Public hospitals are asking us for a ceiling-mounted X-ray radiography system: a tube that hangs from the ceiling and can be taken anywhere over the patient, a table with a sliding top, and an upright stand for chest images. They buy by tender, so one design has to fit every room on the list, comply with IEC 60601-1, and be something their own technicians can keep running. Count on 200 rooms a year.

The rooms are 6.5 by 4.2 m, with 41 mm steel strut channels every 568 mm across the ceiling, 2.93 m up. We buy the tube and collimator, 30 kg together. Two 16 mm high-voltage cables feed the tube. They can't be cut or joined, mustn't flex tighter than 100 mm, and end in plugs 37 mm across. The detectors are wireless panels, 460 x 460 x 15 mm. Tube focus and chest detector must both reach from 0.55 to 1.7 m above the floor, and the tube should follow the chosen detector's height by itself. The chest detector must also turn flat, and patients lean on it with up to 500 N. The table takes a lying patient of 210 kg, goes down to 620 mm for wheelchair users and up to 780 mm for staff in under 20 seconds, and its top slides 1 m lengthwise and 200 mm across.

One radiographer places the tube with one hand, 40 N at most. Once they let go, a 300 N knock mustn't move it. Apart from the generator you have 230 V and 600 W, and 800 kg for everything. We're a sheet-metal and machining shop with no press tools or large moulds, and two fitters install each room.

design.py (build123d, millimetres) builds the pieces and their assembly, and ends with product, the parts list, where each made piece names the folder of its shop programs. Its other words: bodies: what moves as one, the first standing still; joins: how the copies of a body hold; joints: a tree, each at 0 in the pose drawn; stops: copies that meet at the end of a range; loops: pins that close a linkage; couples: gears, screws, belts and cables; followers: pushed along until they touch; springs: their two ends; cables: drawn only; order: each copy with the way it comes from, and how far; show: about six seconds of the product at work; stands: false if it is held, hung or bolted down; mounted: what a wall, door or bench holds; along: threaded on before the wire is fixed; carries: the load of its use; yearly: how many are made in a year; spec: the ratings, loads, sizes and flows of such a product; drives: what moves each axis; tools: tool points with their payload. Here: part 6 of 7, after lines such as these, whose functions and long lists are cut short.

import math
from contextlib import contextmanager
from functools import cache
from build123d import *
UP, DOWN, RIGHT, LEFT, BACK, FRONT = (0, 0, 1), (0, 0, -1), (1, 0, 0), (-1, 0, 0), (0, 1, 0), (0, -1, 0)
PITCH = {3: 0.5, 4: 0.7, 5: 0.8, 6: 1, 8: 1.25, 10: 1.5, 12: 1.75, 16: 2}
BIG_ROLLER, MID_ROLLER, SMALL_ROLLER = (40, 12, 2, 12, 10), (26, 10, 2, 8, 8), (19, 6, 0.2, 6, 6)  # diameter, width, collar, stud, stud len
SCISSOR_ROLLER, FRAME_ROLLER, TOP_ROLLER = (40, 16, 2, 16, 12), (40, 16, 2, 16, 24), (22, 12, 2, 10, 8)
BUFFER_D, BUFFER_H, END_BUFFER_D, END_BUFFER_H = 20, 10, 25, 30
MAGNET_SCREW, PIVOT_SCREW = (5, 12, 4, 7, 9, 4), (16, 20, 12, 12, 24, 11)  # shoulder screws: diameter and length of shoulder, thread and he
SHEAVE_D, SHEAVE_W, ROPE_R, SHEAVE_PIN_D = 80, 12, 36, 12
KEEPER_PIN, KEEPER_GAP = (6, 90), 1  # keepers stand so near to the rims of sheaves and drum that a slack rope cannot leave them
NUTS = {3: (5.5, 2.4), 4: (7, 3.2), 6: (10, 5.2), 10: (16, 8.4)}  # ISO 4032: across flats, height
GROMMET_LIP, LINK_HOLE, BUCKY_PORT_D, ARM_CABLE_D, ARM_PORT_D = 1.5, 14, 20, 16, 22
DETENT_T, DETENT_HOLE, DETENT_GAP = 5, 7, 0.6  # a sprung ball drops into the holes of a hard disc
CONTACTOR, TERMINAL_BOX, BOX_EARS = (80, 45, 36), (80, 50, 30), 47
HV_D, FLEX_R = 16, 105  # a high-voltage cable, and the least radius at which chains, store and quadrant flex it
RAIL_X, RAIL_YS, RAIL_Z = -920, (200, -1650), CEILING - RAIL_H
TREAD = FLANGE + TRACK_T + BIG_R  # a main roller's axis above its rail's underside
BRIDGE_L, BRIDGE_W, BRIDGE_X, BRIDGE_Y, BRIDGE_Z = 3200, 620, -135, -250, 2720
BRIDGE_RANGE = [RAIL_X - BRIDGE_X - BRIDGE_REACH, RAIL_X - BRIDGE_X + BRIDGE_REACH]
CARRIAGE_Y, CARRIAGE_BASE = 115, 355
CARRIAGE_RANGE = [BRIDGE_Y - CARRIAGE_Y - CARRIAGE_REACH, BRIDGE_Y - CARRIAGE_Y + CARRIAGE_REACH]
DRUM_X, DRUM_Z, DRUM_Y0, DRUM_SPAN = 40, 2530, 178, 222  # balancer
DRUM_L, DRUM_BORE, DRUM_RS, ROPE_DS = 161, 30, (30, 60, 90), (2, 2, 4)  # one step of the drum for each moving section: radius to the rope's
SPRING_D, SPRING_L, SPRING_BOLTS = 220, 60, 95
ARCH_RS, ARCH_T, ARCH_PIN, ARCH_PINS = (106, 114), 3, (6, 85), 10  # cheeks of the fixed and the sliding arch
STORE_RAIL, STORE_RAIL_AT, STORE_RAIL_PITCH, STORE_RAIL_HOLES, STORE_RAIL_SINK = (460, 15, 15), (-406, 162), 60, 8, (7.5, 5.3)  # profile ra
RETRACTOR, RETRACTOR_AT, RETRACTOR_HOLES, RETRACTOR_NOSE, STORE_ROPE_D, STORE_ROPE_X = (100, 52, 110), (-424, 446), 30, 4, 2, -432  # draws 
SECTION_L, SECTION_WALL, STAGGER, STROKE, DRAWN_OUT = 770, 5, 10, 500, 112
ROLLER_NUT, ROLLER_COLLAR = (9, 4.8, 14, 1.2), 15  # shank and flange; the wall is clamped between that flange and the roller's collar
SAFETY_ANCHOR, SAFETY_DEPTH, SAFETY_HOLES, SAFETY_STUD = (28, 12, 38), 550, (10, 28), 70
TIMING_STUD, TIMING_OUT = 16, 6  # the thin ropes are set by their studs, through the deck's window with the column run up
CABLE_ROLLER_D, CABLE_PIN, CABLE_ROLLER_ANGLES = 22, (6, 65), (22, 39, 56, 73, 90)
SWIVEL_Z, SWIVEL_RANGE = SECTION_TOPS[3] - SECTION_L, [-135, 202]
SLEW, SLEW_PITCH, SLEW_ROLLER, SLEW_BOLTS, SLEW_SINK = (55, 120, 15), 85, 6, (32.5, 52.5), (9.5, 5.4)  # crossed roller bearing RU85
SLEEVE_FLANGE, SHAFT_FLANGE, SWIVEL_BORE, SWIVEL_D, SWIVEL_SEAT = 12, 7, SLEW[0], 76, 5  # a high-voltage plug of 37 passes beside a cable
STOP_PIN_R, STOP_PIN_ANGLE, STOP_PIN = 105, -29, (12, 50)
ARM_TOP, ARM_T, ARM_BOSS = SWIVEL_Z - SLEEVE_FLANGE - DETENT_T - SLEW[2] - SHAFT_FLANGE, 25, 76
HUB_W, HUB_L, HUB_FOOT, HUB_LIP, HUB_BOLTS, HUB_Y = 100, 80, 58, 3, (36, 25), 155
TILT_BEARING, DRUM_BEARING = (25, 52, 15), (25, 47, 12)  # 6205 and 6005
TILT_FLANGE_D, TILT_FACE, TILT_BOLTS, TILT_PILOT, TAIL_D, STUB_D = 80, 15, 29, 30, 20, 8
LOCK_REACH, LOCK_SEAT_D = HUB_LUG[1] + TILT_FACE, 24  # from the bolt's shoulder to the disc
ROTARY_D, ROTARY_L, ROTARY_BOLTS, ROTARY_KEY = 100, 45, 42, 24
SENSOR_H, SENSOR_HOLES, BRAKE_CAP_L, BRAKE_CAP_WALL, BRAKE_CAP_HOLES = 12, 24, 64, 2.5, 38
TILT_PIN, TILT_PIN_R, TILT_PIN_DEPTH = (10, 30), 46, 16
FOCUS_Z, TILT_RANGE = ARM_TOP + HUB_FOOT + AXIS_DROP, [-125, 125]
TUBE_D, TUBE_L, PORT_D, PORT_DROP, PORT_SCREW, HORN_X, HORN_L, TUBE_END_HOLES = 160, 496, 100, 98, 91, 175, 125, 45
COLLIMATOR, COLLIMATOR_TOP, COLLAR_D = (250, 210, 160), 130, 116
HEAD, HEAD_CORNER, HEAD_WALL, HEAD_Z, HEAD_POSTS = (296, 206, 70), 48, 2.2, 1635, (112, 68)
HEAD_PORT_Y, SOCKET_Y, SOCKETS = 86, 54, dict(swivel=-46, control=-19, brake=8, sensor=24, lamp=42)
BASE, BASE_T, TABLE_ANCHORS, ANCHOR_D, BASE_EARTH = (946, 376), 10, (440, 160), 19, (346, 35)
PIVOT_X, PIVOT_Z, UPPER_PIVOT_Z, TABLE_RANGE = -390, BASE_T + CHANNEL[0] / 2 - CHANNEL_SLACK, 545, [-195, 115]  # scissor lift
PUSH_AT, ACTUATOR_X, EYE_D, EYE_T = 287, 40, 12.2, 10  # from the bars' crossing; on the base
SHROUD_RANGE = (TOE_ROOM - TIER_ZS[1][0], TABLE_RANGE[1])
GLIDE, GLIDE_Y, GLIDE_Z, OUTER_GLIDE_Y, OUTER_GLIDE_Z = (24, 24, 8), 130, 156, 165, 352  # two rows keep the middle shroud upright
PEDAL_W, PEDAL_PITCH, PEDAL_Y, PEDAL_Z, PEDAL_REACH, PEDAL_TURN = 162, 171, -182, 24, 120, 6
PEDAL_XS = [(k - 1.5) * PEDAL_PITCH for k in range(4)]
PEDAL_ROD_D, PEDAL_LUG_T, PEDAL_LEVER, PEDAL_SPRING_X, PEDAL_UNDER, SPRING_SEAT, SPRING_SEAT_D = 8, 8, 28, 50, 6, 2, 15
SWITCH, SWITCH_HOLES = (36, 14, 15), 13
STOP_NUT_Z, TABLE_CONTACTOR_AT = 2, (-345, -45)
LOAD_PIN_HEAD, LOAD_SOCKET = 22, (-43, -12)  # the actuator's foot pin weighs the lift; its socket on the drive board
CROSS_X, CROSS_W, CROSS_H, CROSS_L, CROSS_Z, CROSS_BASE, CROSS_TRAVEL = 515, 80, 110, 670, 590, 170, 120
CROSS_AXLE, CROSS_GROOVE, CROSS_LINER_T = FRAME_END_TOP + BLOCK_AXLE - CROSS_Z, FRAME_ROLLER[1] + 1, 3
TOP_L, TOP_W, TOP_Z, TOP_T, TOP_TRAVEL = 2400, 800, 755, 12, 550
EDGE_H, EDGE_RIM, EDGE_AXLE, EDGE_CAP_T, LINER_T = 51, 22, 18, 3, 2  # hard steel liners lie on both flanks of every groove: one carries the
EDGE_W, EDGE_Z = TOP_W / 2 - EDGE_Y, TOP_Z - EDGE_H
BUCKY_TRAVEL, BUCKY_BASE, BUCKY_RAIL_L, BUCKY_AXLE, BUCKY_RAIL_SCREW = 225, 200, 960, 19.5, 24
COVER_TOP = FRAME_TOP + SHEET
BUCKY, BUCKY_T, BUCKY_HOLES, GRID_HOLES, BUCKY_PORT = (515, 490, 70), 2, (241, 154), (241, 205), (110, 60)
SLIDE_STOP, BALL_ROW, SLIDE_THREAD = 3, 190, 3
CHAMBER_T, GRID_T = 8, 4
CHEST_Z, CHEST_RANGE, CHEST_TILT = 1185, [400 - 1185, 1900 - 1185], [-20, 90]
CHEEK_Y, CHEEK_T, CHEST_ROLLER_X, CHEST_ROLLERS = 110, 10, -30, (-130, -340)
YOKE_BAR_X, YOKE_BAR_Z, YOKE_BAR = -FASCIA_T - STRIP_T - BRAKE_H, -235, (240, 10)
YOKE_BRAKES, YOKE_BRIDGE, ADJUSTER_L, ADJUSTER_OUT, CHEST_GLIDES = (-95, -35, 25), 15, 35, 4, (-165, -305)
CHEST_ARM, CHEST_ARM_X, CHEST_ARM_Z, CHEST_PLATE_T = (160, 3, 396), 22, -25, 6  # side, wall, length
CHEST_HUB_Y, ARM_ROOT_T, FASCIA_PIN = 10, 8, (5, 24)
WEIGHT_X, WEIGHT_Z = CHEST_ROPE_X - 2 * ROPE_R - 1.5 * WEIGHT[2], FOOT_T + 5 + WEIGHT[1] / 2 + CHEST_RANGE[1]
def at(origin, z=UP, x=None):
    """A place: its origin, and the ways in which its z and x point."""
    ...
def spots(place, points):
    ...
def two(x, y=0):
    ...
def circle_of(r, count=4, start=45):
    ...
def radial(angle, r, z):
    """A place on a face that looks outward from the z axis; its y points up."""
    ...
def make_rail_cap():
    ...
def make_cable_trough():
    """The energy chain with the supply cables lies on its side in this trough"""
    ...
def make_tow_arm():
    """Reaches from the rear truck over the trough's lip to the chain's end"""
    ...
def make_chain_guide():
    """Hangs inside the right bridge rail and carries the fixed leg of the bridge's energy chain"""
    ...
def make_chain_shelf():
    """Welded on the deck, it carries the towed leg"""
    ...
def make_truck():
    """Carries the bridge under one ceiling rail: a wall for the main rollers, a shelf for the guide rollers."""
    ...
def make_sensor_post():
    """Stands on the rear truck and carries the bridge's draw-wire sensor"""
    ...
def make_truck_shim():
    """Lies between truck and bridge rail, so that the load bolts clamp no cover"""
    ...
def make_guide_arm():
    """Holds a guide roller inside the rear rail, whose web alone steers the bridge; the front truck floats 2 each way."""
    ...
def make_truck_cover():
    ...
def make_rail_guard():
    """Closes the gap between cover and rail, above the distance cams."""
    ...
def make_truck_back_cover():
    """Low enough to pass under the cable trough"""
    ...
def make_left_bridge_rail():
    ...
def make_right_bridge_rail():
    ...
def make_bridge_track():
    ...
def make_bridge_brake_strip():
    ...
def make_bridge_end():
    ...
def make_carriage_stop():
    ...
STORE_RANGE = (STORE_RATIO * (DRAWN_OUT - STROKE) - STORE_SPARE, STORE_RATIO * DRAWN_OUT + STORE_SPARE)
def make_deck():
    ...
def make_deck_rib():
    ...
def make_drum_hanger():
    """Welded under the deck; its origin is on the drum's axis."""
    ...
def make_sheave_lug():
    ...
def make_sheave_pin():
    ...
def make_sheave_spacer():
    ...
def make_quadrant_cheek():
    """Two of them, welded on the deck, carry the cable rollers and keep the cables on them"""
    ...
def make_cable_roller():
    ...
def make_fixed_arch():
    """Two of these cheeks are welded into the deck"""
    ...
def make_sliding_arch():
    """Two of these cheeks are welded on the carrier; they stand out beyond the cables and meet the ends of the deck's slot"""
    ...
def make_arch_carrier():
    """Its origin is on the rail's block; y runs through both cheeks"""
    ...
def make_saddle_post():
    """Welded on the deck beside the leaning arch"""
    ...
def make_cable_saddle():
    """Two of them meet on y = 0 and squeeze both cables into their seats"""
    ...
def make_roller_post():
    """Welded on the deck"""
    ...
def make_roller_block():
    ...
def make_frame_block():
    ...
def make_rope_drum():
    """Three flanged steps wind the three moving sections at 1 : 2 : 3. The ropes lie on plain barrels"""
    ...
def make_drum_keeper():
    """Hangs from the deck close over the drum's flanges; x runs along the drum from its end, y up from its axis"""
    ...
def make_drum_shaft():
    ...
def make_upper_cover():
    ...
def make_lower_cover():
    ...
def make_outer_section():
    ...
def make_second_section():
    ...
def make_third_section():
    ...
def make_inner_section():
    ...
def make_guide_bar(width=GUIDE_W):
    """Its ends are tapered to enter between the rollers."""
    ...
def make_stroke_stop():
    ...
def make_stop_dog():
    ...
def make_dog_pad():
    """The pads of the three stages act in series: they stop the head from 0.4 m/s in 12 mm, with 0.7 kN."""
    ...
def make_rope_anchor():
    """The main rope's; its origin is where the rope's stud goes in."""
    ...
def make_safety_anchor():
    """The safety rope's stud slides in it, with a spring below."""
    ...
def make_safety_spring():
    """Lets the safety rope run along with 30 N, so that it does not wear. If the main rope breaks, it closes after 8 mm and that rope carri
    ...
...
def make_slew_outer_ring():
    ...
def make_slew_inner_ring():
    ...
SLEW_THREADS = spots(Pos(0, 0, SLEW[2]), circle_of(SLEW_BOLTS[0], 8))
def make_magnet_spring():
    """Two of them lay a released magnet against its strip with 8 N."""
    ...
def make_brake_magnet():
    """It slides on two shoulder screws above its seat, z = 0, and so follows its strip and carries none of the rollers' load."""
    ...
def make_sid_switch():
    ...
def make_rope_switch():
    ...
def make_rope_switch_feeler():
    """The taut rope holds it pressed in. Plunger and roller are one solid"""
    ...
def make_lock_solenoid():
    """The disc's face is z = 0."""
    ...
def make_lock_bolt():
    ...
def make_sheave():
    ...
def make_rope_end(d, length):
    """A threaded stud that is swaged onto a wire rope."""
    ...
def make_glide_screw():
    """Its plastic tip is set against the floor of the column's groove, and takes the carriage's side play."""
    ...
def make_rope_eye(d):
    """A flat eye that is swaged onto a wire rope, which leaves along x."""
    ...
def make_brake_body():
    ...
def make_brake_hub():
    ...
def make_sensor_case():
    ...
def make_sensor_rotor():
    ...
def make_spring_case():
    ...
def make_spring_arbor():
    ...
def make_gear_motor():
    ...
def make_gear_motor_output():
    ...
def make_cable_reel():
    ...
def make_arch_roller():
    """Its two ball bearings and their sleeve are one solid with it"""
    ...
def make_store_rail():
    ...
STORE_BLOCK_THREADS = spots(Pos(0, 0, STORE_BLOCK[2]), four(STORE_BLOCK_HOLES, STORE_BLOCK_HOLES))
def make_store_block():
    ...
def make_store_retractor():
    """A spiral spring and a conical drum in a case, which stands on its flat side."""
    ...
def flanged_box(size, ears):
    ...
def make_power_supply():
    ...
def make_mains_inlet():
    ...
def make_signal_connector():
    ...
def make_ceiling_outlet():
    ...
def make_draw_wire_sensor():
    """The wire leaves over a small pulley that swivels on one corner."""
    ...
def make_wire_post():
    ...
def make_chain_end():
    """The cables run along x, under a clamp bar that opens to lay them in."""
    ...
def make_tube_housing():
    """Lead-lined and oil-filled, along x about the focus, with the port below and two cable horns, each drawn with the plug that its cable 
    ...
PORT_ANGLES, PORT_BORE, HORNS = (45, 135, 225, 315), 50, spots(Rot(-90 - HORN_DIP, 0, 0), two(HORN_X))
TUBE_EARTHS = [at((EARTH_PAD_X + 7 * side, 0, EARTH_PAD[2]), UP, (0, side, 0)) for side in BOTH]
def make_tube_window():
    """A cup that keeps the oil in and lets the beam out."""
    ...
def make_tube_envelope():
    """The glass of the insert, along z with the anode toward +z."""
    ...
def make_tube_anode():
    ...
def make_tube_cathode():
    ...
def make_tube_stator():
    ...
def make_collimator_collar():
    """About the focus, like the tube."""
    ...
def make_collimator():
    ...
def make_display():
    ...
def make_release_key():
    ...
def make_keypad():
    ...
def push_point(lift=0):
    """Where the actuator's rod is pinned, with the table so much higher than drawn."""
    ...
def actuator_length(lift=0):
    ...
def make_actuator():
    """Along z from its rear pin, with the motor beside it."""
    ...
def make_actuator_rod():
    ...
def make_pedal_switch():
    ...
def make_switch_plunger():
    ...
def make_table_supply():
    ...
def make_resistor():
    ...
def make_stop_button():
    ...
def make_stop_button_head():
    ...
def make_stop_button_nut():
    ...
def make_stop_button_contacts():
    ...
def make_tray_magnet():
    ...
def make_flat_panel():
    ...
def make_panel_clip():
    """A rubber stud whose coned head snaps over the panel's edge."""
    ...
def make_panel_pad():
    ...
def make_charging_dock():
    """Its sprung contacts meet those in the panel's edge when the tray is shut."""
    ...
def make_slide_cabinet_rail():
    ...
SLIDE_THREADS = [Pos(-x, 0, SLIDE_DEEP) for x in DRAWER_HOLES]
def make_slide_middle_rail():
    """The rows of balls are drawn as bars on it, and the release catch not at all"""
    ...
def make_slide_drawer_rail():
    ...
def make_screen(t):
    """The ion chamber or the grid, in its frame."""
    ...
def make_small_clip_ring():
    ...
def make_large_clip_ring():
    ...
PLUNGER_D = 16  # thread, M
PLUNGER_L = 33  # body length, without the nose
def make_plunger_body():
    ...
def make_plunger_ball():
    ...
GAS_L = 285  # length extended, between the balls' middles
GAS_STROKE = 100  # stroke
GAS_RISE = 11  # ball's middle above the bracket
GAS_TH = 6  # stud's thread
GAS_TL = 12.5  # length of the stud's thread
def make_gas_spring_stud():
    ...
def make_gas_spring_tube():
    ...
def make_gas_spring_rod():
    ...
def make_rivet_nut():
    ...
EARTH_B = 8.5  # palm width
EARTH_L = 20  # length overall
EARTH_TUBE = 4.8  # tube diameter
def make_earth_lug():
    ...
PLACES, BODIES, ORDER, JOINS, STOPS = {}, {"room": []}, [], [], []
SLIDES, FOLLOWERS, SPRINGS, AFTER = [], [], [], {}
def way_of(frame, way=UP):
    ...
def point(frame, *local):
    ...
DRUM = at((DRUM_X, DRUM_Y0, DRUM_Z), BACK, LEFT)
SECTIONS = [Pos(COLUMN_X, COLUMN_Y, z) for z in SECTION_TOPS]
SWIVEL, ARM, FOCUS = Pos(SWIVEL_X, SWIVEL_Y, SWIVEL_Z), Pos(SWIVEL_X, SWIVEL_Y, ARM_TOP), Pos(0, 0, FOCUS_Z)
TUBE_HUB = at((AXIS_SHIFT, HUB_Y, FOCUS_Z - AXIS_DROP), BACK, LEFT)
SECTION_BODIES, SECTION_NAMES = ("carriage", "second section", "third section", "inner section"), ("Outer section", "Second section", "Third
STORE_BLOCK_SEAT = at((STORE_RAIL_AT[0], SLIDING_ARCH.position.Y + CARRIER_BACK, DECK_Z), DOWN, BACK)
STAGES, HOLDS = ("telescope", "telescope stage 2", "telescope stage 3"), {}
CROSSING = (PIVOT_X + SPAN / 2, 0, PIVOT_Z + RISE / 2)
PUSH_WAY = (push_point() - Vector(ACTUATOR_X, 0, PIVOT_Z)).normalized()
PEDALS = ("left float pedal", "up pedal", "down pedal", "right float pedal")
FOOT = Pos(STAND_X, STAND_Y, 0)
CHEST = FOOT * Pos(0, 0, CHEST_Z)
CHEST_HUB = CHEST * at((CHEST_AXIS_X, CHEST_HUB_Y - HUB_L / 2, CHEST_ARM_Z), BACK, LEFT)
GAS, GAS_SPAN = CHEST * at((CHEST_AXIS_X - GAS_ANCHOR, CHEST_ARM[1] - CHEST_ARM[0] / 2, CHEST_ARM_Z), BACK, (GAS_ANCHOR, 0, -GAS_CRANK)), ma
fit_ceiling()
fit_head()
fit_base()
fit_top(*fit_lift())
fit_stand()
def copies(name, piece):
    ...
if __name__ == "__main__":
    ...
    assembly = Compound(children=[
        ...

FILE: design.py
        *copies("Ceiling outlet", make_ceiling_outlet()),  # Ceiling outlet
        *copies("Cable trough", make_cable_trough()),  # Cable trough
        *copies("Right bridge rail", make_right_bridge_rail()),  # Right bridge rail
        *copies("Bridge end", make_bridge_end()),  # Bridge end
        *copies("Carriage stop", make_carriage_stop()),  # Carriage stop

        *copies("End buffer", make_buffer(END_BUFFER_D, END_BUFFER_H)),  # End buffer
        *copies("Left bridge rail", make_left_bridge_rail()),  # Left bridge rail
        *copies("Bridge track", make_bridge_track()),  # Bridge track
        *copies("Bridge brake strip", make_bridge_brake_strip()),  # Bridge brake strip
        *copies("Truck cover", make_truck_cover()),  # Truck cover
        *copies("Rail guard", make_rail_guard()),  # Rail guard
        *copies("Truck back cover", make_truck_back_cover()),  # Truck back cover
        *copies("Truck", make_truck()),  # Truck
        *copies("Truck shim", make_truck_shim()),  # Truck shim
        *copies("Sensor post", make_sensor_post()),  # Sensor post
        *copies("Magnet spring", make_magnet_spring()),  # Magnet spring
        *copies("Magnet screw", make_shoulder_screw(*MAGNET_SCREW)),  # Magnet screw
        *copies("Brake magnet", make_brake_magnet()),  # Brake magnet
        *copies("Roller 40", make_roller(*BIG_ROLLER)),  # Roller 40
        *copies("Roller 26", make_roller(*MID_ROLLER)),  # Roller 26
        *copies("Distance switch", make_sid_switch()),  # Distance switch
        *copies("Terminal box", flanged_box(TERMINAL_BOX, BOX_EARS)),  # Terminal box
        *copies("Draw-wire sensor", make_draw_wire_sensor()),  # Draw-wire sensor
        *copies("Wire post", make_wire_post()),  # Wire post
        *copies("Chain end", make_chain_end()),  # Chain end
        *copies("Chain shelf", make_chain_shelf()),  # Chain shelf
        *copies("Chain guide", make_chain_guide()),  # Chain guide
        *copies("Guide arm", make_guide_arm()),  # Guide arm
        *copies("Tow arm", make_tow_arm()),  # Tow arm
        *copies("Deck", make_deck()),  # Deck
        *copies("Drum hanger", make_drum_hanger()),  # Drum hanger
        *copies("Sheave lug", make_sheave_lug()),  # Sheave lug
        *copies("Balancer case", make_spring_case()),  # Balancer case
        *copies("Balancer arbor", make_spring_arbor()),  # Balancer arbor
        *copies("Rope drum", make_rope_drum()),  # Rope drum
        *copies("Drum keeper", make_drum_keeper()),  # Drum keeper
        *copies("Rope switch", make_rope_switch()),  # Rope switch
        *copies("Rope switch feeler", make_rope_switch_feeler()),  # Rope switch feeler
        *copies("Rope eye 2", make_rope_eye(2)),  # Rope eye 2
        *copies("Rope eye 4", make_rope_eye(4)),  # Rope eye 4
        *copies("Drum shaft", make_drum_shaft()),  # Drum shaft
        *copies("Key 8x7x40", make_key(DRUM_BORE)),  # Key 8x7x40
        *copies("Bearing 6005 outer ring", make_bearing_ring(DRUM_BEARING, outer=True)),  # Bearing 6005 outer ring
        *copies("Bearing 6005 inner ring", make_bearing_ring(DRUM_BEARING, outer=False)),  # Bearing 6005 inner ring
        *copies("Key 6x6x25", make_key(TAIL_D)),  # Key 6x6x25
        *copies("Gear motor output", make_gear_motor_output()),  # Gear motor output
        *copies("Gear motor", make_gear_motor()),  # Gear motor
        *copies("Brake hub", make_brake_hub()),  # Brake hub
        *copies("Angle sensor rotor", make_sensor_rotor()),  # Angle sensor rotor
        *copies("Brake body", make_brake_body()),  # Brake body
        *copies("Angle sensor case", make_sensor_case()),  # Angle sensor case
        *copies("Power supply", make_power_supply()),  # Power supply
        *copies("Stop contactor", flanged_box(CONTACTOR, BOX_EARS)),  # Stop contactor
        *copies("Standoff M3x10", make_standoff(3, 10)),  # Standoff M3x10
        *copies("Drive board", make_drive_board()),  # Drive board
        *copies("Power resistor", make_resistor()),  # Power resistor
        *copies("Earth lug", make_earth_lug()),  # Earth lug
        *copies("Outer section", make_outer_section()),  # Outer section
        *copies("Guide bar", make_guide_bar()),  # Guide bar
        *copies("Stroke stop", make_stroke_stop()),  # Stroke stop
        *copies("Second section", make_second_section()),  # Second section
        *copies("Roller 19", make_roller(*SMALL_ROLLER, ROLLER_COLLAR)),  # Roller 19
        *copies("Roller nut", make_roller_nut()),  # Roller nut
        *copies("Stop dog", make_stop_dog()),  # Stop dog
        *copies("Dog pad", make_dog_pad()),  # Dog pad
        *copies("Rope end M3", make_rope_end(3, TIMING_STUD)),  # Rope end M3
        *copies("Nut M3", make_nut(3)),  # Nut M3
        *copies("Third section", make_third_section()),  # Third section
        *copies("Inner section", make_inner_section()),  # Inner section
        *copies("Rope anchor", make_rope_anchor()),  # Rope anchor
        *copies("Rope end M6", make_rope_end(6, 12)),  # Rope end M6
        *copies("Safety anchor", make_safety_anchor()),  # Safety anchor
        *copies("Safety rope end", make_rope_end(6, SAFETY_STUD)),  # Safety rope end
        *copies("Safety spring", make_safety_spring()),  # Safety spring
        *copies("Sheave", make_sheave()),  # Sheave
        *copies("Sheave spacer", make_sheave_spacer()),  # Sheave spacer
        *copies("Sheave pin", make_sheave_pin()),  # Sheave pin
        *copies("Keeper pin", make_spring_pin(*KEEPER_PIN)),  # Keeper pin
        *copies("Circlip 12", make_small_clip_ring()),  # Circlip 12
        *copies("Cable roller", make_cable_roller()),  # Cable roller
        *copies("Cable roller pin", make_spring_pin(*CABLE_PIN)),  # Cable roller pin
        *copies("Quadrant cheek", make_quadrant_cheek()),  # Quadrant cheek
        *copies("Cable reel", make_cable_reel()),  # Cable reel
        *copies("Deck rib", make_deck_rib()),  # Deck rib
        *copies("Fixed arch", make_fixed_arch()),  # Fixed arch
        *copies("Sliding arch", make_sliding_arch()),  # Sliding arch
        *copies("Arch carrier", make_arch_carrier()),  # Arch carrier
        *copies("Arch roller", make_arch_roller()),  # Arch roller
        *copies("Arch pin", make_spring_pin(*ARCH_PIN)),  # Arch pin
        *copies("Store rail", make_store_rail()),  # Store rail
        *copies("Store block", make_store_block()),  # Store block
        *copies("Store retractor", make_store_retractor()),  # Store retractor
        *copies("Cable saddle", make_cable_saddle()),  # Cable saddle
        *copies("Saddle post", make_saddle_post()),  # Saddle post
        *copies("Saddle screw, thread lock", make_screw("Flat", 4, 30)),  # Saddle screw, thread lock
        *copies("Roller post", make_roller_post()),  # Roller post
        *copies("Roller block", make_roller_block()),  # Roller block
        *copies("Rail cap", make_rail_cap()),  # Rail cap
        *copies("Upper cover", make_upper_cover()),  # Upper cover
        *copies("Lower cover", make_lower_cover()),  # Lower cover
        *copies("Hose bracket", make_hose_bracket()),  # Hose bracket
        *copies("Swivel sleeve", make_swivel_sleeve()),  # Swivel sleeve
        *copies("Swivel disc", make_swivel_disc()),  # Swivel disc
        *copies("Swivel bearing outer ring", make_slew_outer_ring()),  # Swivel bearing outer ring
        *copies("Swivel bearing inner ring", make_slew_inner_ring()),  # Swivel bearing inner ring
        *copies("Swivel shaft", make_swivel_shaft()),  # Swivel shaft
        *copies("Detent plunger", make_plunger_body()),  # Detent plunger
        *copies("Detent ball", make_plunger_ball()),  # Detent ball
        *copies("Lock solenoid", make_lock_solenoid()),  # Lock solenoid
        *copies("Lock bolt", make_lock_bolt()),  # Lock bolt
        *copies("Tube arm", make_tube_arm()),  # Tube arm
        *copies("Stop pin", make_dowel(*STOP_PIN)),  # Stop pin
        *copies("Strain relief", make_strain_relief()),  # Strain relief
        *copies("Tilt shaft", make_tilt_shaft()),  # Tilt shaft
        *copies("Tilt disc", make_tilt_disc()),  # Tilt disc
        *copies("Tilt spacer", make_tilt_spacer()),  # Tilt spacer
        *copies("Cradle", make_cradle()),  # Cradle
        *copies("Tube clamp", make_tube_clamp()),  # Tube clamp
        *copies("Tilt hub", make_tilt_hub()),  # Tilt hub
        *copies("Tilt stop pin", make_dowel(*TILT_PIN)),  # Tilt stop pin
        *copies("Bearing 6205 outer ring", make_bearing_ring(TILT_BEARING, outer=True)),  # Bearing 6205 outer ring
        *copies("Bearing 6205 inner ring", make_bearing_ring(TILT_BEARING, outer=False)),  # Bearing 6205 inner ring
        *copies("Bearing spacer", make_bearing_spacer()),  # Bearing spacer
        *copies("Circlip 25", make_large_clip_ring()),  # Circlip 25
        *copies("Brake cap", make_brake_cap()),  # Brake cap
        *copies("X-ray tube housing", make_tube_housing()),  # X-ray tube housing
        *copies("X-ray tube envelope", make_tube_envelope()),  # X-ray tube envelope
        *copies("X-ray tube stator", make_tube_stator()),  # X-ray tube stator
        *copies("X-ray tube window", make_tube_window()),  # X-ray tube window
        *copies("X-ray tube anode", make_tube_anode()),  # X-ray tube anode
        *copies("X-ray tube cathode", make_tube_cathode()),  # X-ray tube cathode
        *copies("Anode cover", make_anode_cover()),  # Anode cover
        *copies("Collimator collar", make_collimator_collar()),  # Collimator collar
        *copies("Collimator", make_collimator()),  # Collimator
        *copies("Loop handle", make_loop_handle()),  # Loop handle
        *copies("Handle post", make_handle_post()),  # Handle post
        *copies("Head plate", make_head_plate()),  # Head plate
        *copies("Standoff M3x60", make_standoff(3, 60)),  # Standoff M3x60
        *copies("Standoff M4x70", make_standoff(4, 70)),  # Standoff M4x70
        *copies("Key board", make_key_board()),  # Key board
        *copies("Display", make_display()),  # Display
        *copies("Release key", make_release_key()),  # Release key
        *copies("Head shell", make_head_shell()),  # Head shell
        *copies("Base plate", make_base_plate()),  # Base plate
        *copies("Pivot lug", make_pivot_lug()),  # Pivot lug
        *copies("Actuator lug", make_actuator_lug()),  # Actuator lug
        *copies("Shroud post", make_shroud_post()),  # Shroud post
        *copies("Pedal lug", make_pedal_lug()),  # Pedal lug
        *copies("Roller channel", make_roller_channel()),  # Roller channel
        *copies("Pedal switch", make_pedal_switch()),  # Pedal switch
        *copies("Pedal switch plunger", make_switch_plunger()),  # Pedal switch plunger
        *copies("Pedal spring", make_pedal_spring()),  # Pedal spring
        *copies("Pedal", make_pedal()),  # Pedal
        *copies("Pedal rod", make_pedal_rod()),  # Pedal rod
        *copies("Outer tube", make_outer_tube()),  # Outer tube
        *copies("Outer bar", make_outer_bar()),  # Outer bar
        *copies("Bush", make_bush()),  # Bush
        *copies("Shim pack", make_shim_pack()),  # Shim pack
        *copies("Inner tube", make_inner_tube()),  # Inner tube
        *copies("Push tab", make_push_tab()),  # Push tab
        *copies("Inner bar", make_inner_bar()),  # Inner bar
        *copies("Ring end", make_ring_end()),  # Ring end
        *copies("Shoulder screw", make_shoulder_screw(*PIVOT_SCREW)),  # Shoulder screw
        *copies("Scissor roller", make_roller(*SCISSOR_ROLLER)),  # Scissor roller
        *copies("Mains inlet", make_mains_inlet()),  # Mains inlet
        *copies("Signal connector", make_signal_connector()),  # Signal connector
        *copies("Standoff M4x10", make_standoff(4, 10)),  # Standoff M4x10
        *copies("Electronics tray", make_electronics_tray()),  # Electronics tray
        *copies("Stop button head", make_stop_button_head()),  # Stop button head
        *copies("Stop button", make_stop_button()),  # Stop button
        *copies("Stop button nut", make_stop_button_nut()),  # Stop button nut
        *copies("Stop button contacts", make_stop_button_contacts()),  # Stop button contacts
        *copies("Table supply", make_table_supply()),  # Table supply
        *copies("Actuator", make_actuator()),  # Actuator
        *copies("Actuator rod", make_actuator_rod()),  # Actuator rod
        *copies("Clevis pin", make_clevis_pin()),  # Clevis pin
        *copies("Load pin", make_clevis_pin(LOAD_PIN_HEAD)),  # Load pin
        *copies("Pedal shroud", make_pedal_shroud()),  # Pedal shroud
        *copies("Lower shroud", make_lower_shroud()),  # Lower shroud
        *copies("Middle shroud", make_middle_shroud()),  # Middle shroud
        *copies("Shroud glide", make_shroud_glide()),  # Shroud glide
        *copies("Frame beam", make_frame_beam()),  # Frame beam
        *copies("Frame end", make_frame_end()),  # Frame end
        *copies("Shroud hanger", make_shroud_hanger()),  # Shroud hanger
        *copies("Channel backing", make_channel_backing()),  # Channel backing
        *copies("Pivot boss", make_pivot_boss()),  # Pivot boss
        *copies("Rivet nut", make_rivet_nut()),  # Rivet nut
        *copies("Upper shroud", make_upper_shroud()),  # Upper shroud
        *copies("Frame cover", make_frame_cover()),  # Frame cover
        *copies("Apron", make_apron()),  # Apron
        *copies("Detector brake bar", make_detector_brake_bar()),  # Detector brake bar
        *copies("Frame roller", make_roller(*FRAME_ROLLER)),  # Frame roller
        *copies("Frame block", make_frame_block()),  # Frame block
        *copies("Detector housing", make_detector_housing()),  # Detector housing
        *copies("Grommet 20", make_grommet(BUCKY_PORT_D, BUCKY_T)),  # Grommet 20
        *copies("Tray runner", make_tray_runner()),  # Tray runner
        *copies("Slide cabinet rail", make_slide_cabinet_rail()),  # Slide cabinet rail
        *copies("Slide middle rail", make_slide_middle_rail()),  # Slide middle rail
        *copies("Slide drawer rail", make_slide_drawer_rail()),  # Slide drawer rail
        *copies("Charging dock", make_charging_dock()),  # Charging dock
        *copies("Panel clip", make_panel_clip()),  # Panel clip
        *copies("Panel pad", make_panel_pad()),  # Panel pad
        *copies("Detector bar", make_detector_bar()),  # Detector bar
        *copies("Nut M4", make_nut(4)),  # Nut M4
        *copies("Detector tray", make_detector_tray()),  # Detector tray
        *copies("Tray front", make_tray_front()),  # Tray front
        *copies("Tray magnet", make_tray_magnet()),  # Tray magnet
        *copies("Bow handle", make_bow_handle()),  # Bow handle
        *copies("Tray pull", make_tray_pull()),  # Tray pull
        *copies("Flat panel", make_flat_panel()),  # Flat panel
        *copies("Ion chamber", make_screen(CHAMBER_T)),  # Ion chamber
        *copies("Grid", make_screen(GRID_T)),  # Grid
        *copies("Chest grid", make_screen(GRID_T)),  # Chest grid
        *copies("Detector rail", make_detector_rail()),  # Detector rail
        *copies("Buffer", make_buffer(BUFFER_D, BUFFER_H)),  # Buffer
        *copies("Cross beam", make_cross_beam()),  # Cross beam
        *copies("Cross liner", make_cross_liner()),  # Cross liner
        *copies("Stop pad", make_stop_pad()),  # Stop pad
        *copies("Cross brake strip", make_cross_brake_strip()),  # Cross brake strip
        *copies("Cross end", make_cross_end()),  # Cross end
        *copies("Cross tie", make_cross_tie()),  # Cross tie
        *copies("Roller 22", make_roller(*TOP_ROLLER)),  # Roller 22
        *copies("Brake angle", make_brake_angle()),  # Brake angle
        *copies("Edge rail", make_edge_rail()),  # Edge rail
        *copies("Edge liner", make_edge_liner()),  # Edge liner
        *copies("Top stop", make_top_stop()),  # Top stop
        *copies("Edge cap", make_edge_cap()),  # Edge cap
        *copies("Top brake strip", make_top_brake_strip()),  # Top brake strip
        *copies("Top panel", make_top_panel()),  # Top panel
        *copies("Stand column", make_stand_column()),  # Stand column
        *copies("Stand foot", make_stand_foot()),  # Stand foot
        *copies("Fascia pin", make_dowel(*FASCIA_PIN)),  # Fascia pin
        *copies("Stand fascia", make_stand_fascia()),  # Stand fascia
        *copies("Stand hatch", make_stand_hatch()),  # Stand hatch
        *copies("Stand brake strip", make_stand_brake_strip()),  # Stand brake strip
        *copies("Weight plate", make_weight_plate()),  # Weight plate
        *copies("Trim plate", make_trim_plate()),  # Trim plate
        *copies("Nut M10", make_nut(10)),  # Nut M10
        *copies("Weight shoe", make_weight_shoe()),  # Weight shoe
        *copies("Arm root", make_arm_root()),  # Arm root
        *copies("Chest arm", make_chest_arm()),  # Chest arm
        *copies("Arm end", make_arm_end()),  # Arm end
        *copies("Hub shelf", make_hub_shelf()),  # Hub shelf
        *copies("Carriage cheek", make_carriage_cheek()),  # Carriage cheek
        *copies("Glide screw", make_glide_screw()),  # Glide screw
        *copies("Rope yoke", make_rope_yoke()),  # Rope yoke
        *copies("Rope adjuster", make_rope_end(6, ADJUSTER_L)),  # Rope adjuster
        *copies("Nut M6", make_nut(6)),  # Nut M6
        *copies("Relay box", flanged_box(TERMINAL_BOX, BOX_EARS)),  # Relay box
        *copies("Grommet 16", make_grommet(ARM_CABLE_D, CHEST_PLATE_T)),  # Grommet 16
        *copies("Grommet 22", make_grommet(ARM_PORT_D, CHEST_ARM[1])),  # Grommet 22
        *copies("Stand head", make_stand_head()),  # Stand head
        *copies("Stand cap", make_stand_cap()),  # Stand cap
        *copies("Carriage shell", make_carriage_shell()),  # Carriage shell
        *copies("Detector back", make_detector_back()),  # Detector back
        *copies("Tilt cheek", make_tilt_cheek()),  # Tilt cheek
        *copies("Cross rib", make_cross_rib()),  # Cross rib
        *copies("Side rib", make_side_rib()),  # Side rib
        *copies("Gas spring stud", make_gas_spring_stud()),  # Gas spring stud
        *copies("Gas spring rod", make_gas_spring_rod()),  # Gas spring rod
        *copies("Gas spring tube", make_gas_spring_tube()),  # Gas spring tube
        *copies("Heavy washer", make_heavy_washer()),  # Heavy washer
        *copies("Dome nut", make_dome_nut()),  # Dome nut
        *copies("Control pod", make_control_pod()),  # Control pod
        *copies("Chest grip", make_chest_grip()),  # Chest grip
        *copies("Keypad", make_keypad()),  # Keypad
        *copies("Pod cap", make_pod_cap()),  # Pod cap
        *copies("Detector face", make_detector_face()),  # Detector face
        *copies("Chin rest", make_chin_rest()),  # Chin rest
        *copies("Button screw M3x20", make_screw("Button", 3, 20)),  # Button screw M3x20
        *copies("Button screw M4x10", make_screw("Button", 4, 10)),  # Button screw M4x10
        *copies("Button screw M4x16", make_screw("Button", 4, 16)),  # Button screw M4x16
        *copies("Button screw M4x25", make_screw("Button", 4, 25)),  # Button screw M4x25
        *copies("Button screw M4x6", make_screw("Button", 4, 6)),  # Button screw M4x6
        *copies("Button screw M4x8", make_screw("Button", 4, 8)),  # Button screw M4x8
        *copies("Button screw M5x10", make_screw("Button", 5, 10)),  # Button screw M5x10
        *copies("Button screw M5x20", make_screw("Button", 5, 20)),  # Button screw M5x20
        *copies("Button screw M5x45", make_screw("Button", 5, 45)),  # Button screw M5x45
        *copies("Button screw M6x16", make_screw("Button", 6, 16)),  # Button screw M6x16
        *copies("Button screw M6x20", make_screw("Button", 6, 20)),  # Button screw M6x20
        *copies("Button screw M6x25", make_screw("Button", 6, 25)),  # Button screw M6x25
        *copies("Button screw M6x35", make_screw("Button", 6, 35)),  # Button screw M6x35
        *copies("Button screw M8x20", make_screw("Button", 8, 20)),  # Button screw M8x20
        *copies("Cap screw M3x8", make_screw("Cap", 3, 8)),  # Cap screw M3x8
        *copies("Cap screw M4x10", make_screw("Cap", 4, 10)),  # Cap screw M4x10
        *copies("Button screw M8x50", make_screw("Button", 8, 50)),  # Button screw M8x50
        *copies("Cap screw M5x25", make_screw("Cap", 5, 25)),  # Cap screw M5x25
        *copies("Cap screw M5x45", make_screw("Cap", 5, 45)),  # Cap screw M5x45
        *copies("Flat screw M6x10", make_screw("Flat", 6, 10)),  # Flat screw M6x10
        *copies("Flat screw M6x20", make_screw("Flat", 6, 20)),  # Flat screw M6x20
        *copies("Cap screw M4x16", make_screw("Cap", 4, 16)),  # Cap screw M4x16
        *copies("Cap screw M5x12", make_screw("Cap", 5, 12)),  # Cap screw M5x12
        *copies("Cap screw M5x20", make_screw("Cap", 5, 20)),  # Cap screw M5x20
        *copies("Cap screw M5x55", make_screw("Cap", 5, 55)),  # Cap screw M5x55
        *copies("Cap screw M5x8", make_screw("Cap", 5, 8)),  # Cap screw M5x8
        *copies("Cap screw M6x10", make_screw("Cap", 6, 10)),  # Cap screw M6x10
        *copies("Cap screw M6x16", make_screw("Cap", 6, 16)),  # Cap screw M6x16
        *copies("Cap screw M6x40", make_screw("Cap", 6, 40)),  # Cap screw M6x40
        *copies("Cap screw M6x75", make_screw("Cap", 6, 75)),  # Cap screw M6x75
        *copies("Cap screw M8x16", make_screw("Cap", 8, 16)),  # Cap screw M8x16
        *copies("Cap screw M8x20", make_screw("Cap", 8, 20)),  # Cap screw M8x20
        *copies("Cap screw M8x25", make_screw("Cap", 8, 25)),  # Cap screw M8x25
        *copies("Cap screw M8x30", make_screw("Cap", 8, 30)),  # Cap screw M8x30
        *copies("Flat screw M10x100", make_screw("Flat", 10, 100)),  # Flat screw M10x100
        *copies("Flat screw M4x10", make_screw("Flat", 4, 10)),  # Flat screw M4x10
        *copies("Flat screw M5x12", make_screw("Flat", 5, 12)),  # Flat screw M5x12
        *copies("Flat screw M5x16", make_screw("Flat", 5, 16)),  # Flat screw M5x16
        *copies("Flat screw M5x20", make_screw("Flat", 5, 20)),  # Flat screw M5x20
        *copies("Flat screw M6x16", make_screw("Flat", 6, 16)),  # Flat screw M6x16
        *copies("Flat screw M6x25", make_screw("Flat", 6, 25)),  # Flat screw M6x25
        *copies("Flat screw M8x30", make_screw("Flat", 8, 30)),  # Flat screw M8x30
        *copies("Flat screw M8x40", make_screw("Flat", 8, 40)),  # Flat screw M8x40
        *copies("Set screw M4x8", make_screw("Set", 4, 8)),  # Set screw M4x8
    ])

ALU, BAR_ALU, SHEET_ALU, STEEL, THIN_STEEL, TURNING_STEEL = "aluminium 6063-T6", "aluminium 6061-T6", "aluminium 5052-H32", "mild steel S235", "steel DC01", "free-cutting steel 11SMnPb30"
WHITE, LIGHT, GREY, DARK, BLACK = "#e4e4e2 paint", "#bdbdbf paint", "#9c9c9f paint", "#77777a paint", "#232325 paint"
TAN, YELLOW, OLIVE, ZINC, SILVER = "#dcb878 paint", "#d6d5aa paint", "#9a9d82 paint", "zinc steel", "aluminium"
MADE = {
    (ALU, DARK): "Rear rail, Front rail, Pedal",
    (ALU, SILVER): "Truck, Tray runner, Brake angle",
    (ALU, LIGHT): "Left bridge rail, Right bridge rail, Outer section, Second section, Third section, Inner section, Cross beam",
    (ALU, GREY): "Stand column, Stand fascia",
    (ALU, BLACK): "Detector rail",
    (ALU, WHITE): "Cable trough",
    (ALU, OLIVE): "Control pod",
    (BAR_ALU, SILVER): "Carriage stop, Roller block, Frame block, Sensor post, Guide arm, Edge rail, Detector bar, Rope drum, Bearing spacer, Tilt spacer",
    (BAR_ALU, LIGHT): "Tube arm, Tilt hub, Cradle, Tube clamp, Head plate",
    (BAR_ALU, GREY): "Bridge end, Distance cam",
    (SHEET_ALU, LIGHT): "Chain guide, Truck cover, Truck back cover, Upper cover, Lower cover",
    (SHEET_ALU, GREY): "Hose bracket, Anode cover, Stand cap, Stand hatch, Carriage shell",
    (SHEET_ALU, SILVER): "Detector tray, Truck shim",
    ("stainless steel 430", "brushed stainless steel"): "Rail brake strip, Bridge brake strip, Top brake strip, Cross brake strip, Stand brake strip",
    ("stainless steel 420", "bright steel"): "Rail track, Bridge track",
    ("stainless spring steel 301", "bright steel"): "Edge liner, Cross liner",
    (STEEL, ZINC): "Tow arm, Top stop, Rope anchor, Safety anchor, Stroke stop, Stop dog, Pedal rod, Weight plate, Trim plate, Detector brake bar",
    (STEEL, BLACK): "Rail cap, Deck, Chain shelf, Drum hanger, Sheave lug, Quadrant cheek, Deck rib, Fixed arch, Sliding arch, Arch carrier, Saddle post, Roller post, Stand head",
    (STEEL, GREY): "Base plate, Pivot lug, Actuator lug, Shroud post, Pedal lug, Outer tube, Inner tube, Push tab, Ring end, "
                   "Channel backing, Shroud hanger, Pivot boss, Stand foot, Carriage cheek, Rope yoke, Arm root, Chest arm, Arm end, Hub shelf, Tilt cheek, Detector back, Cross rib, Side rib",
    ("structural steel S355", GREY): "Outer bar, Inner bar, Roller channel, Frame beam, Frame end",
    (STEEL, TAN): "Loop handle, Handle post",
    (STEEL, YELLOW): "Chest grip, Tray pull",
    (STEEL, LIGHT): "Bow handle, Cross end",
    (THIN_STEEL, GREY): "Pedal shroud, Lower shroud, Middle shroud, Upper shroud",
    (THIN_STEEL, LIGHT): "Frame cover, Detector housing",
    (THIN_STEEL, ZINC): "Electronics tray",
    (TURNING_STEEL, ZINC): "Sheave pin, Swivel shaft",
    ("steel C45", "blackened steel"): "Drum shaft, Tilt shaft",
    ("wear steel 450 HB", "blackened steel"): "Guide bar, Swivel disc, Tilt disc",
    (TURNING_STEEL, "nickel"): "Swivel sleeve",
    ("acetal (POM)", "white plastic"): "Cable roller, Cable saddle, Drum keeper, Sheave spacer, Weight shoe",
    ("ABS", "#e8e8e6 plastic"): "Head shell",
    ("ABS", "#cacacb plastic"): "Apron, Edge cap, Shroud glide, Brake cap",
    ("ABS", "#d6d5aa plastic"): "Detector face",
    (BAR_ALU, BLACK): "Tray front, Cross tie",
    ("ABS", "#9a9d82 plastic"): "Pod cap, Chin rest",
    ("acetal (POM)", "black plastic"): "Rail guard",
    ("spring steel", "steel"): "Pedal spring, Magnet spring, Safety spring",
    ("FR4", "green"): "Key board, Drive board",
}


def thread(male, d, start, end, pitch=None):
    return {"male": male, "d": d, "pitch": pitch or PITCH[d], "from": list(start), "to": list(end)}


def stud(d, length):
    return [thread(True, d, (0, 0, 0), (0, 0, -length))]


def tapped(d, places, depth):
    return [thread(False, d, point(p, 0, 0, 0), point(p, 0, 0, -depth)) for p in places]


def bought(name, material, finish, grams, threads=None, **more):
    return {"bought": name, "material": material, "finish": finish, "grams": grams, **({"threads": threads} if threads else {}), **more}


TUBE = "rotating-anode X-ray tube assembly 150 kV 50 kW"
SHAFT_BRAKE, SENSOR = "permanent-magnet power-off brake 40 N m, 24 V 24 W, bore 20", "hollow-shaft potentiometer 10 k, three turns, D-shaped bore 8"
BALANCER = "constant-torque spring motor 54 N m, settable by 10%, 4 turns, with spring-break lock"
GEAR_MOTOR = ("gear motor 24 V 100 W, 60 N m, 7.5 rpm, hollow shaft 20, with limit switches, an electromagnetic clutch 24 V 12 W that is open without current, "
              "and a one-way slip coupling set to 12 N m for lowering")
COLLIMATOR_UNIT, ACTUATOR_UNIT = "X-ray collimator with friction swivel, shutters, mirror and lamp 24 V 100 W", "electric linear actuator 24 V 8 A, 8000 N, 14 mm/s, self-locking, push-only (splined rod), with safety nut, end switches and potentiometer, stroke 222"
PLUNGER, PEDAL_SWITCH, STOP_BUTTON = "ball plunger M16 x 33, socket, steel, 50 to 110 N", "sealed plunger microswitch 5 A, travel 4", "emergency stop button 22 mm, 40 mm head, twist release, 2 NC"
GAS_SPRING, BALL_SLIDE = "gas spring 8/18, stroke 100, length 285, 500 N, ball sockets", "ball-bearing drawer slide 35 x 450, travel 476, 25 kg, with out-stop and release catch"
SLEW_BEARING = "bolted crossed roller bearing 55 x 120 x 15, static 29.5 kN"
SLACK_SWITCH = "slack-rope switch with sprung roller plunger, 24 V 3 A, closed while pressed"
LOCK_UNIT = "solenoid locking bolt 8 mm, nose M16, sprung out and drawn by 24 V 8 W, 4 kN in shear"
PROFILE_RAIL = "profile rail and carriage 15, standard, 460 long, 11.4 kN"
BOUGHT = {
    **{name: {"bought": f"{SCREW_NORMS[name.split()[0]]} {name.split()[2]}"} for name in PLACES if " screw M" in name},
    **{f"Bearing {size} {which} ring": {"bought": f"BEARING {size}"} for size in (6005, 6205) for which in ("inner", "outer")},
    **{f"Standoff M{d}x{h}": bought(f"male-female hexagon standoff M{d} x {h} + 6, brass", "brass", "nickel", round(0.024 * d * d * h), stud(d, 6) + tapped(d, [Pos(0, 0, h)], 9))
       for d, h in ((3, 10), (3, 60), (4, 10), (4, 70))},

    **{name: bought(f"stud track roller {size[0]} x {size[1]}, M{size[3]}, sealed {kind}", "bearing steel 100Cr6", "bright steel", grams, stud(*size[3:])) for name, size, grams, kind in (
        ("Roller 40", BIG_ROLLER, 105, "ball bearing"), ("Roller 26", MID_ROLLER, 38, "ball bearing"), ("Roller 19", SMALL_ROLLER, 13, "needle bearing, static 3 kN, on an eccentric bush of 0.5 throw that its screw clamps"),
        ("Roller 22", TOP_ROLLER, 40, "needle bearing, static 5.3 kN"), ("Frame roller", FRAME_ROLLER, 190, "needle bearing, static 20 kN"), ("Scissor roller", SCISSOR_ROLLER, 170, "needle bearing, static 20 kN"))},
    **{f"Slide {rail} rail": bought(BALL_SLIDE, ZINC, ZINC, *more) for rail, *more in (("cabinet", 166), ("middle", 158), ("drawer", 126, tapped(4, SLIDE_THREADS, SLIDE_THREAD)))},
    "Rope end M3": bought("swaged rope stud M3 x 16 with swivel", "stainless steel", "bright steel", 2, stud(3, TIMING_STUD)),
    "Rope end M6": bought("swaged rope stud M6", "stainless steel", "bright steel", 8, stud(6, 12)),
    "Safety rope end": bought("swaged rope stud M6 x 70", "stainless steel", "bright steel", 22, stud(6, SAFETY_STUD)),
    "Roller nut": bought("knurled press-in flange nut M6 for a hole of 9 in 5 mm wall, class 10", "steel", ZINC, 2.4, [thread(False, 6, (0, 0, ROLLER_NUT[3]), (0, 0, -ROLLER_NUT[1]))]),
    "Dog pad": bought("polyurethane buffer block 25 x 14 x 6.5, 90 Shore A, 3.4 J", "polyurethane rubber", "black rubber", 2.7),
    "Keeper pin": bought("slotted spring pin ISO 8752 6 x 90", "spring steel", "blackened steel", 12),
    "Cable roller pin": bought("slotted spring pin ISO 8752 6 x 65", "spring steel", "blackened steel", 8.8),
    "Arch pin": bought("slotted spring pin ISO 8752 6 x 85", "spring steel", "blackened steel", 11.5),
    "Rope switch": bought(SLACK_SWITCH, "zinc", "grey paint", 110),
    "Rope switch feeler": bought(SLACK_SWITCH, "stainless steel", "bright steel", 25),
    "Lock solenoid": bought(LOCK_UNIT, "steel", ZINC, 160, [thread(True, PLUNGER_D, (0, 0, -DETENT_GAP), (0, 0, -LOCK_REACH))]),
    "Lock bolt": bought(LOCK_UNIT, "hardened steel", "hardened steel", 25),
    **{f"Rope eye {d}": bought(f"swaged flat eye for {d} mm wire rope, hole 5.5", "stainless steel", "bright steel", grams) for d, grams in ((2, 1.3), (4, 5))},
    **{f"Nut M{d}": {"bought": f"ISO4032 M{d}"} for d in NUTS},
    "Dome nut": {"bought": "DIN1587 M6"},
    "Heavy washer": bought("heavy washer DIN 7349, 6.4 x 17 x 3", ZINC, ZINC, 4.6),
    **{f"Grommet {hole}": bought(f"open grommet, EPDM, for a hole of {hole} in {t} mm plate", "rubber", "black rubber", grams)
       for hole, t, grams in ((BUCKY_PORT_D, BUCKY_T, 0.8), (ARM_CABLE_D, CHEST_PLATE_T, 1), (ARM_PORT_D, CHEST_ARM[1], 1))},
    **{name: {"bought": f"ISO2338 {d}x{length}"} for name, (d, length) in (("Stop pin", STOP_PIN), ("Tilt stop pin", TILT_PIN), ("Fascia pin", FASCIA_PIN))},
    "Tray magnet": {"bought": "MAGNET 6x3"},
    "Rivet nut": bought("blind rivet nut M5, flat head, sheet 3-5, steel", ZINC, ZINC, 2.2, [thread(False, 5, (0, 0, -8.5), (0, 0, -14))]),
    "Earth lug": bought("bare ring terminal 4 mm2, M5", "copper, tinned", "tin", 1.5),
    "Strain relief": bought("split strain relief bush 55, for cables of 16, 16, 10, 6 and 4.5", "rubber", "black rubber", 22),
    "Gas spring stud": bought(GAS_SPRING, ZINC, ZINC, 9.2, stud(GAS_TH, GAS_TL)),
    "Gas spring tube": bought(GAS_SPRING, STEEL, "black paint", 101),
    "Gas spring rod": bought(GAS_SPRING, "steel C35", "chrome", 68),
    "Shoulder screw": bought("shoulder screw 16 x 20, M12, 12.9", "alloy steel", "blackened steel", 78, stud(12, 12)),
    "Clevis pin": bought("headed pin 12 x 34 with circlip groove", "steel C45", ZINC, 38),
    "Load pin": bought("load-measuring pin 12 x 34, 10 kN, with circlip groove and amplifier, 5 V, output 0.5 to 4.5 V", "stainless steel", "bright steel", 65),
    "Bush": bought("flanged composite bush 16 x 18 x 12, flange 24", "mild steel strip with sintered bronze and PTFE lining", "tin-plated steel", 6.3),
    "Shim pack": bought("pack of shim rings DIN 988 16 x 22, in steps of 0.1", "steel", "bright steel", 2.8),
    "Circlip 12": bought("shaft circlip DIN 471 12 x 1, groove 11.5 x 1.1", "spring steel", "blackened steel", 0.5, flexible=True),
    "Circlip 25": bought("shaft circlip DIN 471 25 x 1.2, groove 23.9 x 1.3", "spring steel", "blackened steel", 1.8, flexible=True),
    "Key 6x6x25": bought("parallel key DIN6885 A 6 x 6 x 25, steel C45", "steel C45", "bright steel", 6.7),
    "Key 8x7x40": bought("parallel key DIN6885 A 8 x 7 x 40, steel C45", "steel C45", "bright steel", 17),
    "Buffer": bought("rubber buffer 20 x 10 with M6 stud", "rubber", "black rubber", 8, stud(6, 6)),
    "End buffer": bought("rubber buffer 25 x 30 with M6 stud, 13 J", "rubber", "black rubber", 26, stud(6, 6)),
    "Stop pad": bought("polyurethane buffer block 25 x 20 x 12, 90 Shore A, 9 J", "polyurethane rubber", "black rubber", 7),
    "Magnet screw": bought("shoulder screw 5 x 12, M4 thread 7 long, 12.9", "alloy steel", "blackened steel", 4.5, stud(*MAGNET_SCREW[2:4])),
    "Glide screw": bought("grub screw M8 x 25 with a POM pad", "steel", "blackened steel", 8, stud(8, 20)),
    "Rope adjuster": bought("swaged rope stud M6 x 35", "stainless steel", "bright steel", 14, stud(6, ADJUSTER_L)),
    "Chain end": bought("end link of a side-mounted energy chain 25 x 70, inside 20 x 57, radius 105, with opening crossbars", "pa6", "black plastic", 26),
    "Draw-wire sensor": bought("draw-wire sensor 5 m with hybrid potentiometer 10 k, repeats to 1 mm", "pbt and aluminium", "black plastic", 300),
    "Wire post": bought("hexagon anchor post M4 x 22 for a draw wire", "brass", "nickel", 8, stud(4, 6)),
    "Terminal box": bought("flanged terminal box 80 x 50 x 30 with cable clamps", "pc", "grey plastic", 90),
    "Relay box": bought("two-relay module 24 V 3 A with terminals and cable clamps, in a flanged box 80 x 50 x 30", "pc", "grey plastic", 110),
    "Stop contactor": bought("flanged DC contactor, coil 24 V 0.1 A, two poles of 25 A", "pa6 and copper", "grey plastic", 220),
    "Brake magnet": bought("permanent brake magnet 500 N with friction facing, 200 N in shear, released by 24 V 6 W", "steel", "blackened steel", 250),
    "Distance switch": bought("inductive proximity switch 24 V, 4 mm on all metals", "pbt", "black plastic", 45),
    "Sheave": bought("wire rope pulley 80 x 12 with ball bearing, bore 12", "pa6 on a steel bearing", "black plastic", 85),
    "Swivel bearing outer ring": bought(SLEW_BEARING, "bearing steel", "ground steel", 631),
    "Swivel bearing inner ring": bought(SLEW_BEARING, "bearing steel", "ground steel", 369, tapped(5, SLEW_THREADS, SLEW[2])),
    "Detent plunger": bought(PLUNGER, "mild steel", "blackened steel", 40, stud(PLUNGER_D, PLUNGER_L)),
    "Detent ball": bought(PLUNGER, "hardened steel", "hardened steel", 4),
    "Brake body": bought(SHAFT_BRAKE, "steel", ZINC, 1750, tapped(3, spots(Pos(0, 0, ROTARY_L), two(SENSOR_HOLES)), 8) + tapped(4, spots(Pos(0, 0, ROTARY_L), two(0, BRAKE_CAP_HOLES)), 8)),
    "Brake hub": bought(SHAFT_BRAKE, "steel", "blackened steel", 250),
    "Angle sensor case": bought(SENSOR, "pbt", "black plastic", 16),
    "Angle sensor rotor": bought(SENSOR, "pbt", "white plastic", 2),
    "Balancer case": bought(BALANCER, "steel", ZINC, 11000, tapped(8, spots(Pos(0, 0, SPRING_L), circle_of(SPRING_BOLTS)), 16)),
    "Balancer arbor": bought(BALANCER, "steel", "bright steel", 740),
    "Gear motor": bought(GEAR_MOTOR, "aluminium and steel", "black paint", 4200),
    "Gear motor output": bought(GEAR_MOTOR, "steel", "bright steel", 620),
    "Cable reel": bought("spring cable reel 200 x 75 with slip rings (two for earth) and three drums of core 110, each for 1.8 m of lead up to 10 mm, 5 N each", "steel", "black paint", 2800),
    "Arch roller": bought("flanged guide roller 16 x 38, flanges 26, with two shielded ball bearings on a sleeve of bore 6.3", "pa6 on a steel bearing", "black plastic", 14),
    "Saddle screw, thread lock": {"bought": "ISO10642 M4x30"},
    "Store rail": bought(PROFILE_RAIL, "bearing steel", "ground steel", 670),
    "Store block": bought(PROFILE_RAIL, "bearing steel", "ground steel", 180, tapped(4, STORE_BLOCK_THREADS, 5)),
    "Store retractor": bought("spring rope retractor, constant 160 N over 0.5 m, with 2 mm wire rope", "aluminium and steel", "black paint", 1700, tapped(6, spots(at((0, 0, 0), DOWN), two(RETRACTOR_HOLES)), 12)),
    "Power supply": bought("enclosed power supply 24 V 350 W, 14.6 A, with mounting flanges", "aluminium", SILVER, 800),
    "Ceiling outlet": bought("ceiling cable outlet with terminals, cable clamps and two 10 A fuses, 230 V", "steel", WHITE, 400),
    "Signal connector": bought("screened fifteen-pole cable coupler with mounting flanges", "zinc", "nickel", 45),
    "Mains inlet": bought("mains terminal box with switch, filter and two 10 A fuses, 230 V", "steel", ZINC, 350),
    "X-ray tube housing": bought(TUBE, "lead-lined aluminium, oil-filled", LIGHT, 15500, tapped(6, [radial(a, PORT_D / 2, -PORT_SCREW) for a in PORT_ANGLES], 12)
                                 + tapped(5, spots(at((TUBE_L / 2, 0, 0), RIGHT), two(TUBE_END_HOLES)), 12) + tapped(5, TUBE_EARTHS, 8)),
    "X-ray tube window": bought(TUBE, "aluminium", SILVER, 30),
    "X-ray tube envelope": bought(TUBE, "glass", "clear", 700),
    "X-ray tube anode": bought(TUBE, "tungsten alloy and copper", "copper", 1700),
    "X-ray tube cathode": bought(TUBE, "nickel", "nickel", 350),
    "X-ray tube stator": bought(TUBE, "copper and iron", "copper", 2500),
    "Collimator collar": bought(COLLIMATOR_UNIT, "aluminium", DARK, 900),
    "Collimator": bought(COLLIMATOR_UNIT, "steel and lead", WHITE, 8600),
    "Display": bought("graphic display module 84 x 94, 5 V 0.5 W", "glass", "#25272a plastic", 110),
    "Release key": bought("tact switch 12 x 12 with round cap", "pbt", "#a8a8aa plastic", 1.5),
    "Keypad": bought("self-adhesive membrane keypad, three keys", "pet", "#84876f plastic", 10),
    "Actuator": bought(ACTUATOR_UNIT, "aluminium and zinc", SILVER, 3600),
    "Actuator rod": bought(ACTUATOR_UNIT, "stainless steel", "chrome", 1100),
    "Pedal switch": bought(PEDAL_SWITCH, "pbt", "black plastic", 9),
    "Pedal switch plunger": bought(PEDAL_SWITCH, "pbt", "red plastic", 0.3),
    "Table supply": bought("enclosed medical power supply 24 V 320 W, 13.4 A without fan, 20 A peak, with mounting flanges", "aluminium", SILVER, 650),
    "Power resistor": bought("aluminium-housed resistor 2.2 ohm 50 W", "aluminium", "gold", 35),
    "Stop button": bought(STOP_BUTTON, "pa6", "black plastic", 14, [thread(True, 22, (0, 0, -0.5), (0, 0, -13), 1.5)]),
    "Stop button head": bought(STOP_BUTTON, "pa6", "red plastic", 14),
    "Stop button nut": bought(STOP_BUTTON, "pa6", "grey plastic", 4, [thread(False, 22, (0, 0, -STOP_NUT_Z), (0, 0, -STOP_NUT_Z - 6), 1.5)]),
    "Stop button contacts": bought(STOP_BUTTON, "pa6", "grey plastic", 28),
    "Flat panel": bought("wireless flat-panel X-ray detector 430 x 430", "carbon fibre", "black plastic", 3800),
    "Charging dock": bought("docking connector of the flat panel, 24 V 1 A", "pbt", "black plastic", 30),
    "Panel clip": bought("rubber snap stud 8 x 20 on a steel core, M4", "rubber", "black rubber", 3, stud(4, 4)),
    "Panel pad": {"bought": "FOOT 10x3"},
    "Top panel": bought("radiolucent carbon-fibre sandwich board 2400 x 755 x 12, 0.6 mm aluminium equivalent", "carbon fibre", YELLOW, 7600),
    "Ion chamber": bought("three-field ionisation chamber", "aluminium", SILVER, 1300),
    "Grid": bought("anti-scatter grid 40 lines/cm, 12:1, focused at 1000, for 870 to 1180", "lead and aluminium", "#3f62b0 paint", 2000),
    "Chest grid": bought("anti-scatter grid 40 lines/cm, 8:1, focused at 1350, for 1030 to 1960", "lead and aluminium", "#3f62b0 paint", 1600),  # limits of IEC 60627
}


def slide(name, parent, body, origin, axis, ends):
    more = {word: known[name] for word, known in (("holds_by", HOLDS), ("after", AFTER)) if name in known}
    return {"name": name, "type": "slide", "on": parent, "moves": body, "at": list(origin), "axis": list(axis), "range": list(ends), **more}


def hinge(name, parent, body, origin, axis, ends=None):
    joint = {**slide(name, parent, body, origin, axis, ends or ()), "type": "hinge"}
    return {key: value for key, value in joint.items() if key != "range" or ends}


STAGE_RANGE = (DRAWN_OUT - STROKE, DRAWN_OUT)
ACTUATOR_RANGE = [round(actuator_length(lift) - actuator_length(), 1) for lift in TABLE_RANGE]
JOINTS = [
    slide("bridge", "room", "bridge", (BRIDGE_X, RAIL_YS[0], RAIL_Z + TREAD), RIGHT, BRIDGE_RANGE),
    slide("carriage", "bridge", "carriage", (BRIDGE_X, CARRIAGE_Y, BRIDGE_Z + TREAD), BACK, CARRIAGE_RANGE),
    *[slide(STAGES[k], SECTION_BODIES[k], SECTION_BODIES[k + 1], point(SECTIONS[k + 1], 0, 0, -130), UP, STAGE_RANGE) for k in range(3)],  # 1500 in all
    hinge("drum", "carriage", "drum", point(DRUM, 0, 0, DRUM_SPAN / 2), BACK),
    slide("cable store", "carriage", "sliding arch", point(STORE_BLOCK_SEAT, 0, 0, STORE_RAIL[2]), BACK, STORE_RANGE),
    hinge("swivel", "inner section", "arm", point(ARM, 0, 0, SHAFT_FLANGE + SLEW[2] / 2), UP, SWIVEL_RANGE),
    hinge("tube tilt", "arm", "head", point(TUBE_HUB, 0, 0, HUB_L / 2), BACK, TILT_RANGE),
    hinge("collimator", "head", "collimator", point(FOCUS, 0, 0, -COLLIMATOR_TOP), UP, (-45, 45)),
    hinge("outer scissor", "room", "outer scissor", (PIVOT_X, 0, PIVOT_Z), FRONT),
    hinge("inner scissor", "outer scissor", "inner scissor", CROSSING, FRONT),
    hinge("frame pivot", "inner scissor", "table frame", (PIVOT_X, 0, UPPER_PIVOT_Z), FRONT),
    hinge("actuator pivot", "room", "actuator", (ACTUATOR_X, 0, PIVOT_Z), FRONT),
    slide("table lift", "actuator", "actuator rod", push_point(), PUSH_WAY, ACTUATOR_RANGE),  # the top goes from 560 to 870
    slide("middle shroud", "room", "middle shroud", (0, 0, GLIDE_Z), UP, SHROUD_RANGE),
    slide("top crosswise", "table frame", "cross frame", (0, 0, CROSS_Z + CROSS_AXLE), BACK, (-CROSS_TRAVEL, CROSS_TRAVEL)),
    slide("top lengthwise", "cross frame", "table top", (0, 0, EDGE_Z + EDGE_AXLE), RIGHT, (-TOP_TRAVEL, TOP_TRAVEL)),
    slide("table detector", "table frame", "table detector", (0, 0, COVER_TOP + BUCKY_AXLE), RIGHT, (-BUCKY_TRAVEL, BUCKY_TRAVEL)),
    *[hinge(name, "room", name, (x, PEDAL_Y, PEDAL_Z), RIGHT, (0, PEDAL_TURN)) for name, x in zip(PEDALS, PEDAL_XS)],
    *[slide(name + " switch", "room", name + " plunger", (x, PEDAL_Y - PEDAL_LEVER, BASE_T + SWITCH[2]), DOWN, (0, 4)) for name, x in zip(PEDALS, PEDAL_XS)],
    slide("chest height", "room", "chest carriage", point(CHEST, CHEST_ROLLER_X, 0, YOKE_BAR_Z), UP, CHEST_RANGE),
    slide("counterweight", "room", "counterweight", point(FOOT, SHOE_X, 0, WEIGHT_Z), DOWN, CHEST_RANGE),
    hinge("chest tilt", "chest carriage", "chest detector", point(CHEST_HUB, 0, 0, HUB_L / 2), FRONT, CHEST_TILT),
    hinge("gas spring pivot", "chest carriage", "gas tube", point(GAS, 0, 0, GAS_RISE), BACK),  # both of its ends are ball joints
    slide("gas spring", "gas tube", "gas rod", point(GAS, GAS_SPAN, 0, GAS_RISE), way_of(GAS, RIGHT), [round(GAS_L - GAS_SPAN - stroke, 1) for stroke in (GAS_STROKE, 0)]),
    *[slide(*small) for small in SLIDES],
]


# ================================================================ ropes and cables
HERE, TRUNK_D, SHEATH, LEAD, EARTH = Pos(), 10, "#d2d2d2 plastic", "#4a4a4c plastic", "green-yellow plastic"
OVER_TUBE, CHAIN_DS = HEAD_Z + HEAD_PORT_Y - FOCUS_Z, (HV_D, HV_D, TRUNK_D, 6)
BIGHT_DROP = 95
BIGHT_Z = ARM_TOP - FOCUS_Z - BIGHT_DROP
LUG_MOUTH = (EARTH_L - EARTH_B / 2, 0, EARTH_TUBE / 2)


def rope(d, *runs):
    """runs: a body, a frame, and points (x, y, z, way) in that frame."""
    return {"d": d, "finish": "steel", "through": [[body, point(frame, *p[:3]), way_of(frame, p[3])] for body, frame, *points in runs for p in points]}


def over_sheave(x, y, z):
    """Points over the top of a sheave at that place, from +x to -x."""
    return [(x + a, y, z + b, (-b / ROPE_R, 0, a / ROPE_R)) for a, b in circle_of(ROPE_R, 8, 0)[:5]]
